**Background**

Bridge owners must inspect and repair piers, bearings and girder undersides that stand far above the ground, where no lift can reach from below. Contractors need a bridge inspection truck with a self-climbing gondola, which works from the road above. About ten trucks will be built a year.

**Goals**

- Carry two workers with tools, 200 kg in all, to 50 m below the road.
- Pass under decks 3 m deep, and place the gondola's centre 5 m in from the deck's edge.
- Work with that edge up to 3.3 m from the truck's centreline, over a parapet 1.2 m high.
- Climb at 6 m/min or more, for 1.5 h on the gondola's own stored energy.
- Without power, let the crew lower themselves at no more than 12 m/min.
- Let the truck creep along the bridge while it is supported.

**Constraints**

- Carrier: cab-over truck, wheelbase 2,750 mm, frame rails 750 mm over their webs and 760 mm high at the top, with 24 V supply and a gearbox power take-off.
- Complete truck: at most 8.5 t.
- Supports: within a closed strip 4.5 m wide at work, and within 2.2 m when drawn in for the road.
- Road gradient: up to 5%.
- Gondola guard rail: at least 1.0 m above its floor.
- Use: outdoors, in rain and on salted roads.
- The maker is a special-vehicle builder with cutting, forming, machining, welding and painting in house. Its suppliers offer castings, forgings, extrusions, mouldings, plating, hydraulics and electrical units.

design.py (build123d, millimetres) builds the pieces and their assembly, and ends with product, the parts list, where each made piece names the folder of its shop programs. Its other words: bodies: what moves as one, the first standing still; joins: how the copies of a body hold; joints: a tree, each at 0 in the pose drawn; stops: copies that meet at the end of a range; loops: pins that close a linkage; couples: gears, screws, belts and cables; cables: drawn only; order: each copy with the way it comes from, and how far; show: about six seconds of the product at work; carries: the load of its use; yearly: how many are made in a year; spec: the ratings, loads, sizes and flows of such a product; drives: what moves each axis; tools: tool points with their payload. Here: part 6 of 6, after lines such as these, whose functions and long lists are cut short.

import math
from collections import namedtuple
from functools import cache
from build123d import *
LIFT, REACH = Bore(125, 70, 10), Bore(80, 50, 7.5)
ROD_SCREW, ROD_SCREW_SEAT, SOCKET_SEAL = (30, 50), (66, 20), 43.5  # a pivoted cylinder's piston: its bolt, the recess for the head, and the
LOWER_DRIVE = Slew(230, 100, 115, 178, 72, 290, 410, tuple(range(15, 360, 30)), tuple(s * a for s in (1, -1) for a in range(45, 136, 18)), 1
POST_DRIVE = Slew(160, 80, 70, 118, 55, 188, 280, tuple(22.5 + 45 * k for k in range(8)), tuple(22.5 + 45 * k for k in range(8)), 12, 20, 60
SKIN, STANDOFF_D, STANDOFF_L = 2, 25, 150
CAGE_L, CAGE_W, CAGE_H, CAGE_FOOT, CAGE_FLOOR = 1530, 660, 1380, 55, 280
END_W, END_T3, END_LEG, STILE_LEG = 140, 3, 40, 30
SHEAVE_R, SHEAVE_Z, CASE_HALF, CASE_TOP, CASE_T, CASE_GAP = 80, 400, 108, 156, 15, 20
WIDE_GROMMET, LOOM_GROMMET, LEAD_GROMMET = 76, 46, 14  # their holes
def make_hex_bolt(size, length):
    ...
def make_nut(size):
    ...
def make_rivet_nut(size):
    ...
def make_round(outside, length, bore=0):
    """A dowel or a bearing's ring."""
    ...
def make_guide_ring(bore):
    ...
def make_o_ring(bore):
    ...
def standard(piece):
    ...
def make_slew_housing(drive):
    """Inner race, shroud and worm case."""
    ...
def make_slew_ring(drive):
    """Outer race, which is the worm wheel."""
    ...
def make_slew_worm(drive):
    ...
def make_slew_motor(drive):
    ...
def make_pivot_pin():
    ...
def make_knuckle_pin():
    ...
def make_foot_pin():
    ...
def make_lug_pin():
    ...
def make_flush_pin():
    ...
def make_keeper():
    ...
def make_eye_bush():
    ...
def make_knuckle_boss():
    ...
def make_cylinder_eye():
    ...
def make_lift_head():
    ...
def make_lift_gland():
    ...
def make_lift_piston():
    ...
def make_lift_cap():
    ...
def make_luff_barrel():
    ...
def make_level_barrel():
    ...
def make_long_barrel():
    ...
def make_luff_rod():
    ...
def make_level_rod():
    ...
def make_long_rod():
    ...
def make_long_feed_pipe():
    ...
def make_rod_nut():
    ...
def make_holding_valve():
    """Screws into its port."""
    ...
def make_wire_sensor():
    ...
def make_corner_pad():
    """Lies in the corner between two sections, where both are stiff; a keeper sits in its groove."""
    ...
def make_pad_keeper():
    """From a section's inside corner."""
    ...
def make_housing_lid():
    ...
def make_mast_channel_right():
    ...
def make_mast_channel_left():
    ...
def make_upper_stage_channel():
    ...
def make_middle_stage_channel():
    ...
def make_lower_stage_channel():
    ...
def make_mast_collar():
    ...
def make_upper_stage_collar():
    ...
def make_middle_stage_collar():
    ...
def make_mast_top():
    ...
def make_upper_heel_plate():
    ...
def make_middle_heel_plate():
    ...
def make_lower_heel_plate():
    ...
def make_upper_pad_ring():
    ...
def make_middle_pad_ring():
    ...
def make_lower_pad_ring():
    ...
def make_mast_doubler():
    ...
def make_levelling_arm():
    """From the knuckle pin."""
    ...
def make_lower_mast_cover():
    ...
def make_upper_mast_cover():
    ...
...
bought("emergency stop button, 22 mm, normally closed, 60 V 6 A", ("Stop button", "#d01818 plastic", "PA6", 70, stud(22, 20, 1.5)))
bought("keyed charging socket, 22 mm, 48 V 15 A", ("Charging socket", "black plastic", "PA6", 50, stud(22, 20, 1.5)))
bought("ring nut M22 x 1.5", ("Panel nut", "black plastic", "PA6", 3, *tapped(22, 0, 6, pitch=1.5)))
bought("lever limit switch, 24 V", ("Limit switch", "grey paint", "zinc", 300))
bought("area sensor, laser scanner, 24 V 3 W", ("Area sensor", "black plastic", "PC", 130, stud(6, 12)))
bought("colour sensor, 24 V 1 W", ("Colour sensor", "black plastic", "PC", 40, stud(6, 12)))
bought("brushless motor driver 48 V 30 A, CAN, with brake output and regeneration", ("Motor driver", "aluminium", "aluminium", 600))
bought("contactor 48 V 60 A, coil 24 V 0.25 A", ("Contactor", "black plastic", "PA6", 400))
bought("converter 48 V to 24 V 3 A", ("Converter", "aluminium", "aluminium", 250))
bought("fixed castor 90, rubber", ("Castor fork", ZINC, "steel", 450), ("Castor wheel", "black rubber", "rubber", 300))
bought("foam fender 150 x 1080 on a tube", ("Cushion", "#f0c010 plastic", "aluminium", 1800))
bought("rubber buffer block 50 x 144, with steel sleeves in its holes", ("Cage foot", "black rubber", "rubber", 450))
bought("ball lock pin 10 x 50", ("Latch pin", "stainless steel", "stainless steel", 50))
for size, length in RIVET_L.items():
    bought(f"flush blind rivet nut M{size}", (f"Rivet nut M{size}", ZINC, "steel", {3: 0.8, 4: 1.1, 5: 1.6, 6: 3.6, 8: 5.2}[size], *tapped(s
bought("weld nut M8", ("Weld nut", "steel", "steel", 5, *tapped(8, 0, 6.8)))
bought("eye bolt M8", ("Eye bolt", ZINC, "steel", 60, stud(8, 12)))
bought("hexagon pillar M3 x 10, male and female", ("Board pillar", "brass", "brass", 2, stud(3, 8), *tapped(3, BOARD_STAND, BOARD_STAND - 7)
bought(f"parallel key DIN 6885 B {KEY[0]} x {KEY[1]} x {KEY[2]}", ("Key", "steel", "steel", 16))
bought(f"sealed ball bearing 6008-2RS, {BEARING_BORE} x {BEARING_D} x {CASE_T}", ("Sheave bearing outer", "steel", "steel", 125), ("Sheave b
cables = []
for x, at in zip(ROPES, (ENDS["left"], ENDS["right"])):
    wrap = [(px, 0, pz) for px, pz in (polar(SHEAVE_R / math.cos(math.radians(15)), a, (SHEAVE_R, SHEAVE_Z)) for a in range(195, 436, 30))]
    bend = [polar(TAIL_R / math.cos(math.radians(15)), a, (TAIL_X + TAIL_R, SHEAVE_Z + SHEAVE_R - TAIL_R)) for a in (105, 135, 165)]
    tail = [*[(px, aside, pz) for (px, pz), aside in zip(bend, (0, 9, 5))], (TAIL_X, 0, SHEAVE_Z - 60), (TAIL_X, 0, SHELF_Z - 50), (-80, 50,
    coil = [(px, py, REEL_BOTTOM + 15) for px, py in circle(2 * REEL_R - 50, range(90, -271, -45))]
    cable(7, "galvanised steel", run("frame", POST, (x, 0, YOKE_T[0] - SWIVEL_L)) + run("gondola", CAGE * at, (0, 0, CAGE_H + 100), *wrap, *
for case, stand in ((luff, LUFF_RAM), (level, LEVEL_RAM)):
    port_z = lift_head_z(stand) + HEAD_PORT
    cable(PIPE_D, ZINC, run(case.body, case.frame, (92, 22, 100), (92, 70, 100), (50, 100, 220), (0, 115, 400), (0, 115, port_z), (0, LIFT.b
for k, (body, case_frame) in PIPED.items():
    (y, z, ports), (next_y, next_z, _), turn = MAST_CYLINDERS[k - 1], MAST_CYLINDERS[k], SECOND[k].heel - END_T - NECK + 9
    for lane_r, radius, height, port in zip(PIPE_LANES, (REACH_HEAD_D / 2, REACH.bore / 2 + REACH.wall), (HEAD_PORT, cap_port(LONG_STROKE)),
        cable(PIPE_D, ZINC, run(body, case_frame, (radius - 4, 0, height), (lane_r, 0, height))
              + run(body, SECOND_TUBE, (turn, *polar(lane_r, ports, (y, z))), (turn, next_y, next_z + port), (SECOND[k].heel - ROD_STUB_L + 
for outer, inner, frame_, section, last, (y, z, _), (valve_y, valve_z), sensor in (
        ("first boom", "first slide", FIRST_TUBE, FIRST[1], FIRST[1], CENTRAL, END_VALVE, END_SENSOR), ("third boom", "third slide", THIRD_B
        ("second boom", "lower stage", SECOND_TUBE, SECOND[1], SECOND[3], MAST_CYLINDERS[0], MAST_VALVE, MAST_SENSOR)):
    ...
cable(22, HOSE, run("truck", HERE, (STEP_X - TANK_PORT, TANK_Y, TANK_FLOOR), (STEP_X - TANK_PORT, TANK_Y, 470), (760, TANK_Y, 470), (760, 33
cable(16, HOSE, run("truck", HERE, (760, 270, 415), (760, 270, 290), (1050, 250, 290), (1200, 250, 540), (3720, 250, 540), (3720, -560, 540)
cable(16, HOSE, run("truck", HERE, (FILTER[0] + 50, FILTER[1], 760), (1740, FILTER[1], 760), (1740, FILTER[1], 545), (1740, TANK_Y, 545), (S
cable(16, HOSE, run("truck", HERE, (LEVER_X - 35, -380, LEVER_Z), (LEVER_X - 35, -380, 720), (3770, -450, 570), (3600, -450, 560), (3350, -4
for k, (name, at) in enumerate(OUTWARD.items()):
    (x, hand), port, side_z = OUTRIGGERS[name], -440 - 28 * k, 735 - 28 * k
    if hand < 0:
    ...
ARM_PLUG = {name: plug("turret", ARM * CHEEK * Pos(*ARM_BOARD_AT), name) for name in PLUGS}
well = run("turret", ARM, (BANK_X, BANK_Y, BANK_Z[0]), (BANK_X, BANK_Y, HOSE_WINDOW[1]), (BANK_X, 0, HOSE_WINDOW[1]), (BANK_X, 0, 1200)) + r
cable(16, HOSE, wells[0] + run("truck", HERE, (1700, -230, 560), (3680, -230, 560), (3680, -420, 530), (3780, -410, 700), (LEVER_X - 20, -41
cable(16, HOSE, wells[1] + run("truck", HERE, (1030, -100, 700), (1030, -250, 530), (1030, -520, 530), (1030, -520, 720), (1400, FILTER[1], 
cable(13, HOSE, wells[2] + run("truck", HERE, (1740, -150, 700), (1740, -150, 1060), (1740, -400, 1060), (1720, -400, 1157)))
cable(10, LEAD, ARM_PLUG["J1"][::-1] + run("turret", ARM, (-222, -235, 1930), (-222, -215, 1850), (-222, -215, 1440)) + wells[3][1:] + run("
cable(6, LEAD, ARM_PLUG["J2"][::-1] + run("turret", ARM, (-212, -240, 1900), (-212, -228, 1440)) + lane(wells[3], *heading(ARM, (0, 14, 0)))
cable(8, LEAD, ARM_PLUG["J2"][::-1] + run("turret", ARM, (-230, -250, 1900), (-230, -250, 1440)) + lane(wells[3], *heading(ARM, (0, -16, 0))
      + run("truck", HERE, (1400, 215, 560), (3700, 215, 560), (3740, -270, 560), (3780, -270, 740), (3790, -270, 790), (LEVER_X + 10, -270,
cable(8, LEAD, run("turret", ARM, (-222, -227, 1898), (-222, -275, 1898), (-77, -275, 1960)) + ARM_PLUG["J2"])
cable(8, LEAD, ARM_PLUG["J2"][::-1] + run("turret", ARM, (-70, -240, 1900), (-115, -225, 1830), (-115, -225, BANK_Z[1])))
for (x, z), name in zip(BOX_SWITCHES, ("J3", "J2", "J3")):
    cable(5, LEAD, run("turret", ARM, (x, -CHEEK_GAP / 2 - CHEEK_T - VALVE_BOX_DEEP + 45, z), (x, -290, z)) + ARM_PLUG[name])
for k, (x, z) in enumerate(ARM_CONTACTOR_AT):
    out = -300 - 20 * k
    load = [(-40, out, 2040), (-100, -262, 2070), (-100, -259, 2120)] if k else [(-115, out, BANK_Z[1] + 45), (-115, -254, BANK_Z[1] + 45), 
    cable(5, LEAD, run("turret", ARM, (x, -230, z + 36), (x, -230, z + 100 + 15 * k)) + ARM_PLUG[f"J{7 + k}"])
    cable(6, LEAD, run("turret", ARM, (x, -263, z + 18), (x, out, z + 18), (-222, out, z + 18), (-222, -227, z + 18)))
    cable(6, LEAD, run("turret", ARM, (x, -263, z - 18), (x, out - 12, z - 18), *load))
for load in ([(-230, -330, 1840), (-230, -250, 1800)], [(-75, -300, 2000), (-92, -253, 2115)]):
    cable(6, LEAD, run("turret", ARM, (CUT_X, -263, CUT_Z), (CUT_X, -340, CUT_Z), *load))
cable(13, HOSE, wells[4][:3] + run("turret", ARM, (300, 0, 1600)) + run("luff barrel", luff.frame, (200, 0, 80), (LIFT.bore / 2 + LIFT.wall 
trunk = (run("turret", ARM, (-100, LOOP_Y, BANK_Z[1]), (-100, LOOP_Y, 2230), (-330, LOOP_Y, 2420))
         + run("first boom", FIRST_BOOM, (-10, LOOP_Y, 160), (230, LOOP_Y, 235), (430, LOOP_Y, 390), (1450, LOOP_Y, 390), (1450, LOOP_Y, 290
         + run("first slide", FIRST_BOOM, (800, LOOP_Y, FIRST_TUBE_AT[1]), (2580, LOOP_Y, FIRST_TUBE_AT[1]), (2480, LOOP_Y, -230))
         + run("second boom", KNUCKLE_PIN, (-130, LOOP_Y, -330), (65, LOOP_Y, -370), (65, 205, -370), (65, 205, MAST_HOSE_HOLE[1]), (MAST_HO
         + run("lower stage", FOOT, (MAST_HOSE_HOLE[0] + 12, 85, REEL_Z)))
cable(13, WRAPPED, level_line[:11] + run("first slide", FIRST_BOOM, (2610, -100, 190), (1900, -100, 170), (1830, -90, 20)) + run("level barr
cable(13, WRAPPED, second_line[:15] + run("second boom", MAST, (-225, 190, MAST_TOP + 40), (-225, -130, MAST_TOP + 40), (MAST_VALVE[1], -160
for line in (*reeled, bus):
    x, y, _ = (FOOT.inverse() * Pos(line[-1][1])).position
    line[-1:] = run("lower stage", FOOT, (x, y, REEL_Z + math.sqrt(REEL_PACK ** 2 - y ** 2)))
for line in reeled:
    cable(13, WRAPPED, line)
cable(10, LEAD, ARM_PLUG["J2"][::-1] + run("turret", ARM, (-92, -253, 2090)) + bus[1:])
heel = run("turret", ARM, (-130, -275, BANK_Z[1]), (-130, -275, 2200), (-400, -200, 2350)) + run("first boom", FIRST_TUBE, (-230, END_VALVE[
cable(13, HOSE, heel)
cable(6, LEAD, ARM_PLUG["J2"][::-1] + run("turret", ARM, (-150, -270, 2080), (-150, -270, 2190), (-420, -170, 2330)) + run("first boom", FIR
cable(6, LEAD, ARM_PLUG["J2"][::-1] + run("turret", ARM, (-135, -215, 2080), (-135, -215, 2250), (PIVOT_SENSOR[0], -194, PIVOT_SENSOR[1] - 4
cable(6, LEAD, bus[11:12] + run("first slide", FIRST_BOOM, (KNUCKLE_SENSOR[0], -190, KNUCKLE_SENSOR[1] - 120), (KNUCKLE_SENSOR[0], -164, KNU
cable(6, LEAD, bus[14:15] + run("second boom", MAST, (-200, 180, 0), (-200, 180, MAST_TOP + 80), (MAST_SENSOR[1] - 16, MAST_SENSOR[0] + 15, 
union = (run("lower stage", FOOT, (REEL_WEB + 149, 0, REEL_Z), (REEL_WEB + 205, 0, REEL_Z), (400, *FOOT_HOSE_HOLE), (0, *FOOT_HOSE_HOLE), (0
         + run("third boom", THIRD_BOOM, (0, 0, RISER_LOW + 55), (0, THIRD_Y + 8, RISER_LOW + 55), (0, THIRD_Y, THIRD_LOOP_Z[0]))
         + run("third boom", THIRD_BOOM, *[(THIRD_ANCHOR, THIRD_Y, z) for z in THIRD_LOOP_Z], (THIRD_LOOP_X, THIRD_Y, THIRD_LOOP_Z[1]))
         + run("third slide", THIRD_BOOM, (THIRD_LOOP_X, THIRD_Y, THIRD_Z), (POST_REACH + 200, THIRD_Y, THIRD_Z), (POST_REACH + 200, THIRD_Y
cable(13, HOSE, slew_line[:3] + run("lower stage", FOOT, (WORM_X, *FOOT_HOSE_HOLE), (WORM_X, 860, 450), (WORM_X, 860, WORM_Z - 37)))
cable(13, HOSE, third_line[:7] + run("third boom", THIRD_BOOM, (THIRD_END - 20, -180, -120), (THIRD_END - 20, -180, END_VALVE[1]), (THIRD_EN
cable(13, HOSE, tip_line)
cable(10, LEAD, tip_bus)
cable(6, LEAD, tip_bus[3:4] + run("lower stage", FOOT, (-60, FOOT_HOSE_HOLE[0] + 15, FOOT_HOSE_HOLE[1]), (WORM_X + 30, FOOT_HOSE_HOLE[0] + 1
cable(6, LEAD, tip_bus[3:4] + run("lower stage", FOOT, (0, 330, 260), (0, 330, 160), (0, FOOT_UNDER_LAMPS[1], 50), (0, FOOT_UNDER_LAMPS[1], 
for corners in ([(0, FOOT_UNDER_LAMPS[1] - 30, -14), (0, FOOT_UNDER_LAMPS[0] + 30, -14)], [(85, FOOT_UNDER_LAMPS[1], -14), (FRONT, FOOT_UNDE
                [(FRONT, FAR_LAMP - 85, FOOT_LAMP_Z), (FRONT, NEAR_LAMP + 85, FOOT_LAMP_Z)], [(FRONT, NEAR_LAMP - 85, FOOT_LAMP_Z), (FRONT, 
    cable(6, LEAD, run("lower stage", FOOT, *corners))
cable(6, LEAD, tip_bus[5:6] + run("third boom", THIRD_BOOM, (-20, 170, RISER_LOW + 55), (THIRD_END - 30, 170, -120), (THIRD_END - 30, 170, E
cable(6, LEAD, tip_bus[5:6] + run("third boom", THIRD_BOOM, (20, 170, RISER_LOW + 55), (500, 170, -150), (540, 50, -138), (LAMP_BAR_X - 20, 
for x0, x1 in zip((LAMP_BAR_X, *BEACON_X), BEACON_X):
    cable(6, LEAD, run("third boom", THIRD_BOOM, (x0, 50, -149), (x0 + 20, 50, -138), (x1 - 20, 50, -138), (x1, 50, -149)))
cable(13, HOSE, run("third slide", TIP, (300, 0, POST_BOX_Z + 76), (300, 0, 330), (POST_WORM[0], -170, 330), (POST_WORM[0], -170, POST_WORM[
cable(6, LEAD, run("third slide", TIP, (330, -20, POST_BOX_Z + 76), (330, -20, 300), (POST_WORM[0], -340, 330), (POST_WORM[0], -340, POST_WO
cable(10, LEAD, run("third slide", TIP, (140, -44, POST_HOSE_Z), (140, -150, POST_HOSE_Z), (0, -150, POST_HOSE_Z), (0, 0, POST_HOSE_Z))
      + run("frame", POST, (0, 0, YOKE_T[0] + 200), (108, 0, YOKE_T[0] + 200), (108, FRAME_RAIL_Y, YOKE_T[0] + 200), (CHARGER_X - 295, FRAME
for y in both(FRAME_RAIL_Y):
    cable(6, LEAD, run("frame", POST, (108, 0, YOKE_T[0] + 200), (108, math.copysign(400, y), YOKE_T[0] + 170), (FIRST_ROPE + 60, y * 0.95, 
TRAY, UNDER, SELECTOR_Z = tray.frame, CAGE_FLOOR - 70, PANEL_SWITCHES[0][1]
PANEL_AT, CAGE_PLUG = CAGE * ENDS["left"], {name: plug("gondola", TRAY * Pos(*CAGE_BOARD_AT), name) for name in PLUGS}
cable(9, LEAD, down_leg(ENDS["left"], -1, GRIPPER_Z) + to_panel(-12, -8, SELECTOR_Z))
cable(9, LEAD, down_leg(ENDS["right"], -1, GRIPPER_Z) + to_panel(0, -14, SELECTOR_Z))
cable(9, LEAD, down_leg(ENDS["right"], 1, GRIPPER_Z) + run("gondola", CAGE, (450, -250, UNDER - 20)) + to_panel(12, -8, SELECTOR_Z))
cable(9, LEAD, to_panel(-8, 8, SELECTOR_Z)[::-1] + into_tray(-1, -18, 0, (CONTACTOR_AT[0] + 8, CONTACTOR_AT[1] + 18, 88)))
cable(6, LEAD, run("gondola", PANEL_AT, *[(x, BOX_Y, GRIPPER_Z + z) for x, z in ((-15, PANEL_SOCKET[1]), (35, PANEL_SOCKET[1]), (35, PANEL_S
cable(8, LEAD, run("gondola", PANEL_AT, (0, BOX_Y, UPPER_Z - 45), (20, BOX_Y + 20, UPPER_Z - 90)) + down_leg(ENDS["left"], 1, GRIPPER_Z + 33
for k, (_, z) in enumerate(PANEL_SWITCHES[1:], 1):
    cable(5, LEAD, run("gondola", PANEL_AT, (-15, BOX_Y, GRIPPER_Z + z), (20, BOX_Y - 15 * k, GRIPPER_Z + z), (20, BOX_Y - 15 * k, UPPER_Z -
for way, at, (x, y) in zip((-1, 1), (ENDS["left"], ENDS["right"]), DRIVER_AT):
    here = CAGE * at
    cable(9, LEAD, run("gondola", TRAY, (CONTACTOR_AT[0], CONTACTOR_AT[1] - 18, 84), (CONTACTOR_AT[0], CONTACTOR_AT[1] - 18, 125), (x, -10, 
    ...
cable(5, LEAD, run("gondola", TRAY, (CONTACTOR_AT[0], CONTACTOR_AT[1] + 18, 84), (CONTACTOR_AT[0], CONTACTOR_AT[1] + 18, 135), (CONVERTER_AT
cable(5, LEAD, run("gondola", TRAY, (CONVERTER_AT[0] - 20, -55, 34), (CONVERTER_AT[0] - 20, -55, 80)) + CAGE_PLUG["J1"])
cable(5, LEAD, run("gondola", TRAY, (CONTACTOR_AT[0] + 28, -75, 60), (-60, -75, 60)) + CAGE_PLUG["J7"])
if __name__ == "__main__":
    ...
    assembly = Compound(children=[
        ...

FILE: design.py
        *[at * standard("Flange screw") for at in places["Flange screw"]],  # Flange screw
        *[at * make_cylinder_eye() for at in places["Cylinder eye"]],  # Cylinder eye
        *[at * make_lift_cap() for at in places["Lift cap"]],  # Lift cap
        *[at * make_level_barrel() for at in places["Level barrel"]],  # Level barrel
        *[at * make_lift_head() for at in places["Lift head"]],  # Lift head
        *[at * make_eye_bush() for at in places["Eye bush"]],  # Eye bush
        *[at * make_level_rod() for at in places["Level rod"]],  # Level rod
        *[at * make_lift_gland() for at in places["Lift gland"]],  # Lift gland
        *[at * make_o_ring(LIFT.rod - 1.5) for at in places["Lift rod seal"]],  # Lift rod seal
        *[at * make_o_ring(LIFT.bore - 8.5) for at in places["Lift bore seal"]],  # Lift bore seal
        *[at * make_lift_piston() for at in places["Lift piston"]],  # Lift piston
        *[at * make_guide_ring(LIFT.bore) for at in places["Lift guide ring"]],  # Lift guide ring
        *[at * make_hex_bolt(*ROD_SCREW) for at in places["Rod screw"]],  # Rod screw
        *[at * make_holding_valve() for at in places["Holding valve"]],  # Holding valve
        *[at * make_flush_pin() for at in places["Flush pin"]],  # Flush pin
        *[at * standard("Pin set screw") for at in places["Pin set screw"]],  # Pin set screw
        *[at * make_corner_pad() for at in places["Corner pad"]],  # Corner pad
        *[at * make_pad_keeper() for at in places["Pad keeper"]],  # Pad keeper
        *[at * standard("Pad bolt") for at in places["Pad bolt"]],  # Pad bolt
        *[at * make_rod_nut() for at in places["Rod nut"]],  # Rod nut
        *[at * make_wire_sensor() for at in places["Stroke sensor"]],  # Stroke sensor
        *[at * make_housing_lid() for at in places["Housing lid"]],  # Housing lid
        *[at * make_luff_barrel() for at in places["Luff barrel"]],  # Luff barrel
        *[at * make_luff_rod() for at in places["Luff rod"]],  # Luff rod
        *[at * make_foot_pin() for at in places["Foot pin"]],  # Foot pin
        *[at * make_keeper() for at in places["Keeper"]],  # Keeper
        *[at * standard("Keeper bolt") for at in places["Keeper bolt"]],  # Keeper bolt
        *[at * make_pivot_pin() for at in places["Pivot pin"]],  # Pivot pin
        *[at * make_lug_pin() for at in places["Lug pin"]],  # Lug pin
        *[at * make_lower_stage_channel() for at in places["Lower stage channel"]],  # Lower stage channel
        *[at * make_lower_pad_ring() for at in places["Lower pad ring"]],  # Lower pad ring
        *[at * make_lower_heel_plate() for at in places["Lower heel plate"]],  # Lower heel plate
        *[at * make_foot_diaphragm() for at in places["Foot diaphragm"]],  # Foot diaphragm
        *[at * make_foot_skin() for at in places["Foot skin"]],  # Foot skin
        *[at * make_foot_plate() for at in places["Foot plate"]],  # Foot plate
        *[at * make_foot_deck() for at in places["Foot deck"]],  # Foot deck
        *[at * make_foot_web() for at in places["Foot web"]],  # Foot web
        *[at * make_lower_seat() for at in places["Lower seat"]],  # Lower seat
        *[at * make_reel_post() for at in places["Reel post"]],  # Reel post
        *[at * make_long_barrel() for at in places["Long barrel"]],  # Long barrel
        *[at * make_long_feed_pipe() for at in places["Long feed pipe"]],  # Long feed pipe
        *[at * make_long_rod() for at in places["Long rod"]],  # Long rod
        *[at * make_middle_stage_channel() for at in places["Middle stage channel"]],  # Middle stage channel
        *[at * make_middle_stage_collar() for at in places["Middle stage collar"]],  # Middle stage collar
        *[at * make_middle_pad_ring() for at in places["Middle pad ring"]],  # Middle pad ring
        *[at * make_middle_heel_plate() for at in places["Middle heel plate"]],  # Middle heel plate
        *[at * make_upper_stage_channel() for at in places["Upper stage channel"]],  # Upper stage channel
        *[at * make_upper_stage_collar() for at in places["Upper stage collar"]],  # Upper stage collar
        *[at * make_upper_pad_ring() for at in places["Upper pad ring"]],  # Upper pad ring
        *[at * make_upper_heel_plate() for at in places["Upper heel plate"]],  # Upper heel plate
        *[at * make_mast_channel_right() for at in places["Mast channel right"]],  # Mast channel right
        *[at * make_mast_channel_left() for at in places["Mast channel left"]],  # Mast channel left
        *[at * make_mast_top() for at in places["Mast top"]],  # Mast top
        *[at * make_mast_collar() for at in places["Mast collar"]],  # Mast collar
        *[at * make_mast_doubler() for at in places["Mast doubler"]],  # Mast doubler
        *[at * make_levelling_arm() for at in places["Levelling arm"]],  # Levelling arm
        *[at * make_knuckle_boss() for at in places["Knuckle boss"]],  # Knuckle boss
        *[at * make_wire_sensor() for at in places["Long stroke sensor"]],  # Long stroke sensor
        *[at * make_reel_bracket() for at in places["Reel bracket"]],  # Reel bracket
        *[at * standard("Reel bracket bolt") for at in places["Reel bracket bolt"]],  # Reel bracket bolt
        *[at * make_hose_reel() for at in places["Hose reel"]],  # Hose reel
        *[at * standard("Mount screw") for at in places["Mount screw"]],  # Mount screw
        *[at * make_work_lamp() for at in places["Work lamp"]],  # Work lamp
        *[at * make_lower_mast_cover() for at in places["Lower mast cover"]],  # Lower mast cover
        *[at * make_grommet(WIDE_GROMMET, SKIN) for at in places["Wide grommet"]],  # Wide grommet
        *[at * make_upper_mast_cover() for at in places["Upper mast cover"]],  # Upper mast cover
        *[at * make_mast_cover_cap() for at in places["Mast cover cap"]],  # Mast cover cap
        *[at * standard("Mast cover screw") for at in places["Mast cover screw"]],  # Mast cover screw
        *[at * make_knuckle_pin() for at in places["Knuckle pin"]],  # Knuckle pin
        *[at * make_slew_housing(LOWER_DRIVE) for at in places["Lower drive housing"]],  # Lower drive housing
        *[at * make_slew_ring(LOWER_DRIVE) for at in places["Lower drive ring"]],  # Lower drive ring
        *[at * make_slew_worm(LOWER_DRIVE) for at in places["Lower drive worm"]],  # Lower drive worm
        *[at * make_slew_motor(LOWER_DRIVE) for at in places["Lower drive motor"]],  # Lower drive motor
        *[at * standard("Lower drive screw") for at in places["Lower drive screw"]],  # Lower drive screw
        *[at * make_third_boom_channel() for at in places["Third boom channel"]],  # Third boom channel
        *[at * make_third_end_plate() for at in places["Third end plate"]],  # Third end plate
        *[at * make_third_collar() for at in places["Third collar"]],  # Third collar
        *[at * make_riser_web() for at in places["Riser web"]],  # Riser web
        *[at * make_riser_side() for at in places["Riser side"]],  # Riser side
        *[at * make_third_base() for at in places["Third base"]],  # Third base
        *[at * make_lamp_duct() for at in places["Lamp duct"]],  # Lamp duct
        *[at * make_third_slide_channel() for at in places["Third slide channel"]],  # Third slide channel
        *[at * make_third_pad_ring() for at in places["Third pad ring"]],  # Third pad ring
        *[at * make_third_heel_plate() for at in places["Third heel plate"]],  # Third heel plate
        *[at * make_support_post() for at in places["Support post"]],  # Support post
        *[at * make_post_gusset() for at in places["Post gusset"]],  # Post gusset
        *[at * make_post_foot() for at in places["Post foot"]],  # Post foot
        *[at * make_cage_mount() for at in places["Cage mount"]],  # Cage mount
        *[at * make_post_seat() for at in places["Post seat"]],  # Post seat
        *[at * make_third_tube_stay() for at in places["Third tube stay"]],  # Third tube stay
        *[at * make_third_hose_tube() for at in places["Third hose tube"]],  # Third hose tube
        *[at * make_lamp_bar() for at in places["Lamp bar"]],  # Lamp bar
        *[at * make_beacon() for at in places["Beacon"]],  # Beacon
        *[at * make_third_cover() for at in places["Third cover"]],  # Third cover
        *[at * make_third_cover_end() for at in places["Third cover end"]],  # Third cover end
        *[at * make_tip_valve() for at in places["Tip valve"]],  # Tip valve
        *[at * make_slew_housing(POST_DRIVE) for at in places["Post drive housing"]],  # Post drive housing
        *[at * make_slew_ring(POST_DRIVE) for at in places["Post drive ring"]],  # Post drive ring
        *[at * make_slew_worm(POST_DRIVE) for at in places["Post drive worm"]],  # Post drive worm
        *[at * make_slew_motor(POST_DRIVE) for at in places["Post drive motor"]],  # Post drive motor
        *[at * standard("Post drive screw") for at in places["Post drive screw"]],  # Post drive screw
        *[at * make_lower_yoke() for at in places["Lower yoke"]],  # Lower yoke
        *[at * make_turning_post() for at in places["Turning post"]],  # Turning post
        *[at * make_frame_cross() for at in places["Frame cross"]],  # Frame cross
        *[at * make_yoke_web() for at in places["Yoke web"]],  # Yoke web
        *[at * make_upper_yoke() for at in places["Upper yoke"]],  # Upper yoke
        *[at * make_post_cap() for at in places["Post cap"]],  # Post cap
        *[at * make_frame_rail() for at in places["Frame rail"]],  # Frame rail
        *[at * make_swivel_sleeve() for at in places["Swivel sleeve"]],  # Swivel sleeve
        *[at * standard("Yoke screw") for at in places["Yoke screw"]],  # Yoke screw
        *[at * make_swivel() for at in places["Swivel"]],  # Swivel
        *[at * standard("Swivel nut") for at in places["Swivel nut"]],  # Swivel nut
        *[at * make_anchor_hood() for at in places["Anchor hood"]],  # Anchor hood
        *[at * make_hood_side() for at in places["Hood side"]],  # Hood side
        *[at * make_charger() for at in places["Charger"]],  # Charger
        *[at * make_cage_floor() for at in places["Cage floor"]],  # Cage floor
        *[at * make_floor_bearer() for at in places["Floor bearer"]],  # Floor bearer
        *[at * make_corner_strip() for at in places["Corner strip"]],  # Corner strip
        *[at * make_under_bar() for at in places["Under bar"]],  # Under bar
        *[at * make_rail_post() for at in places["Rail post"]],  # Rail post
        *[at * make_side_mid_rail() for at in places["Side mid rail"]],  # Side mid rail
        *[at * make_centre_mid_rail() for at in places["Centre mid rail"]],  # Centre mid rail
        *[at * make_toe_board() for at in places["Toe board"]],  # Toe board
        *[at * make_front_rail() for at in places["Front rail"]],  # Front rail
        *[at * make_hinge_clevis() for at in places["Hinge clevis"]],  # Hinge clevis
        *[at * make_gate_tab() for at in places["Gate tab"]],  # Gate tab
        *[at * make_latch_clevis() for at in places["Latch clevis"]],  # Latch clevis
        *[at * make_middle_post() for at in places["Middle post"]],  # Middle post
        *[at * make_back_rail() for at in places["Back rail"]],  # Back rail
        *[at * make_gate_bar() for at in places["Gate bar"]],  # Gate bar
        *[at * make_gate_strut() for at in places["Gate strut"]],  # Gate strut
        *[at * standard("Hinge bolt") for at in places["Hinge bolt"]],  # Hinge bolt
        *[at * standard("Hinge nut") for at in places["Hinge nut"]],  # Hinge nut
        *[at * make_latch_pin() for at in places["Latch pin"]],  # Latch pin
        *[at * make_control_tray() for at in places["Control tray"]],  # Control tray
        *[at * make_control_side() for at in places["Control side"]],  # Control side
        *[at * make_rivet_nut(4) for at in places["Rivet nut M4"]],  # Rivet nut M4
        *[at * make_motor_driver() for at in places["Motor driver"]],  # Motor driver
        *[at * make_converter() for at in places["Converter"]],  # Converter
        *[at * make_rivet_nut(3) for at in places["Rivet nut M3"]],  # Rivet nut M3
        *[at * make_bottom_bar() for at in places["Bottom bar"]],  # Bottom bar
        *[at * make_stile() for at in places["Stile"]],  # Stile
        *[at * make_winder_shelf() for at in places["Winder shelf"]],  # Winder shelf
        *[at * make_winder_bracket() for at in places["Winder bracket"]],  # Winder bracket
        *[at * make_gripper_bar() for at in places["Gripper bar"]],  # Gripper bar
        *[at * make_gripper_plate() for at in places["Gripper plate"]],  # Gripper plate
        *[at * make_battery_box() for at in places["Battery box"]],  # Battery box
        *[at * make_battery_stop() for at in places["Battery stop"]],  # Battery stop
        *[at * make_upper_bar() for at in places["Upper bar"]],  # Upper bar
        *[at * make_top_bar() for at in places["Top bar"]],  # Top bar
        *[at * make_nut(8) for at in places["Weld nut"]],  # Weld nut
        *[at * make_rivet_nut(5) for at in places["Rivet nut M5"]],  # Rivet nut M5
        *[at * make_grommet(LOOM_GROMMET, END_T3) for at in places["Loom grommet"]],  # Loom grommet
        *[at * make_reducer() for at in places["Winder reducer"]],  # Winder reducer
        *[at * make_reducer_shaft() for at in places["Reducer shaft"]],  # Reducer shaft
        *[at * make_winder_motor() for at in places["Winder motor"]],  # Winder motor
        *[at * make_winder_rotor() for at in places["Winder rotor"]],  # Winder rotor
        *[at * make_gear_plate() for at in places["Gear plate"]],  # Gear plate
        *[at * make_round(BEARING_D, CASE_T, INNER_RING_D + 0.1) for at in places["Sheave bearing outer"]],  # Sheave bearing outer
        *[at * make_round(INNER_RING_D, CASE_T, BEARING_BORE) for at in places["Sheave bearing inner"]],  # Sheave bearing inner
        *[at * standard("Gear screw") for at in places["Gear screw"]],  # Gear screw
        *[at * make_key() for at in places["Key"]],  # Key
        *[at * make_sheave() for at in places["Sheave"]],  # Sheave
        *[at * make_pinch_fork() for at in places["Pinch fork"]],  # Pinch fork
        *[at * make_pinch_roller() for at in places["Pinch roller"]],  # Pinch roller
        *[at * make_pinch_pin() for at in places["Pinch pin"]],  # Pinch pin
        *[at * make_winder_ring() for at in places["Winder ring"]],  # Winder ring
        *[at * make_disc_springs() for at in places["Disc springs"]],  # Disc springs
        *[at * standard("Pinch screw") for at in places["Pinch screw"]],  # Pinch screw
        *[at * make_brake_plate() for at in places["Brake plate"]],  # Brake plate
        *[at * standard("Case screw") for at in places["Case screw"]],  # Case screw
        *[at * make_brake() for at in places["Brake"]],  # Brake
        *[at * standard("Winder bolt") for at in places["Winder bolt"]],  # Winder bolt
        *[at * standard("Winder nut") for at in places["Winder nut"]],  # Winder nut
        *[at * make_guard_hoop() for at in places["Guard hoop"]],  # Guard hoop
        *[at * make_guard_bar() for at in places["Guard bar"]],  # Guard bar
        *[at * make_reel_hub() for at in places["Reel hub"]],  # Reel hub
        *[at * make_reel_disc() for at in places["Reel disc"]],  # Reel disc
        *[at * make_reel_band() for at in places["Reel band"]],  # Reel band
        *[at * make_reel_ring() for at in places["Reel ring"]],  # Reel ring
        *[at * make_reel_bush() for at in places["Reel bush"]],  # Reel bush
        *[at * make_reel_spindle() for at in places["Reel spindle"]],  # Reel spindle
        *[at * make_reel_washer() for at in places["Reel washer"]],  # Reel washer
        *[at * standard("Spindle bolt") for at in places["Spindle bolt"]],  # Spindle bolt
        *[at * make_colour_sensor() for at in places["Colour sensor"]],  # Colour sensor
        *[at * make_area_sensor() for at in places["Area sensor"]],  # Area sensor
        *[at * make_gripper() for at in places["Gripper"]],  # Gripper
        *[at * standard("Gripper screw") for at in places["Gripper screw"]],  # Gripper screw
        *[at * standard("Frame nut") for at in places["Frame nut"]],  # Frame nut
        *[at * make_battery() for at in places["Battery"]],  # Battery
        *[at * make_battery_lid() for at in places["Battery lid"]],  # Battery lid
        *[at * make_rope_guide() for at in places["Rope guide"]],  # Rope guide
        *[at * make_grommet(LEAD_GROMMET, END_T3) for at in places["Lead grommet"]],  # Lead grommet
        *[at * make_limit_switch() for at in places["Limit switch"]],  # Limit switch
        *[at * standard("Switch screw") for at in places["Switch screw"]],  # Switch screw
        *[at * make_eye_bolt() for at in places["Eye bolt"]],  # Eye bolt
        *[at * make_reel_cover() for at in places["Reel cover"]],  # Reel cover
        *[at * make_cushion() for at in places["Cushion"]],  # Cushion
        *[at * make_castor_fork() for at in places["Castor fork"]],  # Castor fork
        *[at * make_castor_wheel() for at in places["Castor wheel"]],  # Castor wheel
        *[at * make_cage_foot() for at in places["Cage foot"]],  # Cage foot
        *[at * standard("Foot screw") for at in places["Foot screw"]],  # Foot screw
        *[at * standard("Cage bolt") for at in places["Cage bolt"]],  # Cage bolt
        *[at * make_operation_panel() for at in places["Operation panel"]],  # Operation panel
        *[at * make_rotary_switch() for at in places["Supply selector"]],  # Supply selector

        *[at * make_rotary_switch() for at in places["Rotary switch"]],  # Rotary switch
        *[at * make_charging_socket() for at in places["Charging socket"]],  # Charging socket
    ])

product = {
    "name": "Bridge inspection truck with a self-climbing gondola",
    "yearly": 10,
    "pieces": pieces,
    "bodies": bodies,
    "joins": joins,
    # Each range is the axis's own. Together, the turret's board holds them, by their encoders, to a working envelope: 85 kN m at the turret, 40 kN m of it
    # toward the cab, 215 kN in the luffing cylinder, and the gondola clear of the truck. It lets the arm work only with the beams out and the jacks loaded,
    # and the third boom swing outward past square only when it is closed.
    "joints": joints,
    "stops": stops,
    "loops": loops,
    "couples": couples,
    "drives": drives,
    "tools": [{"on": "Cage floor-1", "at": spot(CAGE, 0, 0, CAGE_FLOOR), "payload_kg": 200}],
    "carries": [{"on": ["Cage floor-1"], "newtons": 1962}],
    # Supplies
    #   oil   21 MPa, 30 L/min: gear pump on the power take-off; 22 mm suction hose, 16 mm hoses to the lever valve, on to the turret's valve bank, and from both to the return filter
    #   24 V  25 A: the truck's battery, by the chassis's 30 A body fuse; a 10 mm cable runs to J1 of the turret's board, and an 8 mm link from it to the bus cables at J2;
    #               10 mm of supply and CAN go along the booms, through the reel's slip ring, to the tip valve and the charger, and 8 mm down to the lever valve
    #   48 V  30 A: the gondola's batteries, each with its fuse; 9 mm cables through the selector and the contactor to both motor drivers
    #   48 V  5 A:  the charger; while the gondola is docked, its lead is plugged into the socket, which is wired to the selector
    #   24 V  3 A:  the converter in the control tray; 5 mm cable to J1 of the gondola's board, which makes its own 3.3 V, 0.5 A
    # Loads and inputs
    #   beam and jack cylinders           lever valve, a section each               12 mm twin hoses
    #   slews, luff, level, telescopes    valve bank, a section each, on CAN        13 mm twin hoses
    #   second boom's three cylinders     one section and one holding valve         10 mm steel pipes from each barrel into the next rod
    #   axis selector and joystick        J2 (CAN) and J3 of the turret's board     5 mm leads
    #   turret's stop button              J3; it feeds J7, so the contactor cuts the valves' coils and the unloading coil lets the pump idle; 5 and 6 mm leads
    #   tip valve's and unloading coils   that contactor's output                   6 mm leads, spliced into a core of each bus cable
    #   post turn                         tip valve, on CAN                         13 mm twin hoses
    #   slew, angle and stroke encoders   J2 (CAN) of the turret's board            6 mm leads off the bus cable
    #   beams' encoders, jacks' pressure  J2 (CAN) of the turret's board            5 mm leads off the bus cable at the lever valve, beside the hoses
    #   lamps and beacons, 6 A            a contactor on J8 of the turret's board   6 mm leads off the bus cable
    #   both of the turret's contactors   the 24 V supply, ahead of the board       6 mm leads, spliced in
    #   winder motors, 15 A, 30 A peak    a motor driver each, on J2 (CAN)          10 mm cable, with the encoder's cores
    #   winder brakes, 0.4 A              the driver's brake output                 5 mm lead
    #   up, down and stop switches        J3; the stop button feeds the contactor's coil on J7, so it cuts both drivers and lets the brakes fall; 8 mm cable
    #   limit, area and colour sensors    J4, J5 and J6                             5 mm leads
    "cables": cables,
    "order": truck.steps,
    "show": [
        {"move": {"left winder": -2000, "right winder": -2000}, "seconds": 1.5},
        {"move": {"slew": -20, "luff": 10, "first telescope": 900, "lower slew": 20}, "seconds": 1.5},
        {"move": {"upper stage": 500, "middle stage": 500, "lower stage": 500, "third telescope": 1600, "lower slew": 45, "post turn": -25}, "seconds": 1.5},
        {"move": {"left winder": -1000, "right winder": -1000}, "seconds": 1.5}],
    "spec": {"grams": 7700000, "volts": 48, "watts": 1200, "run_hours": 1.5},
}
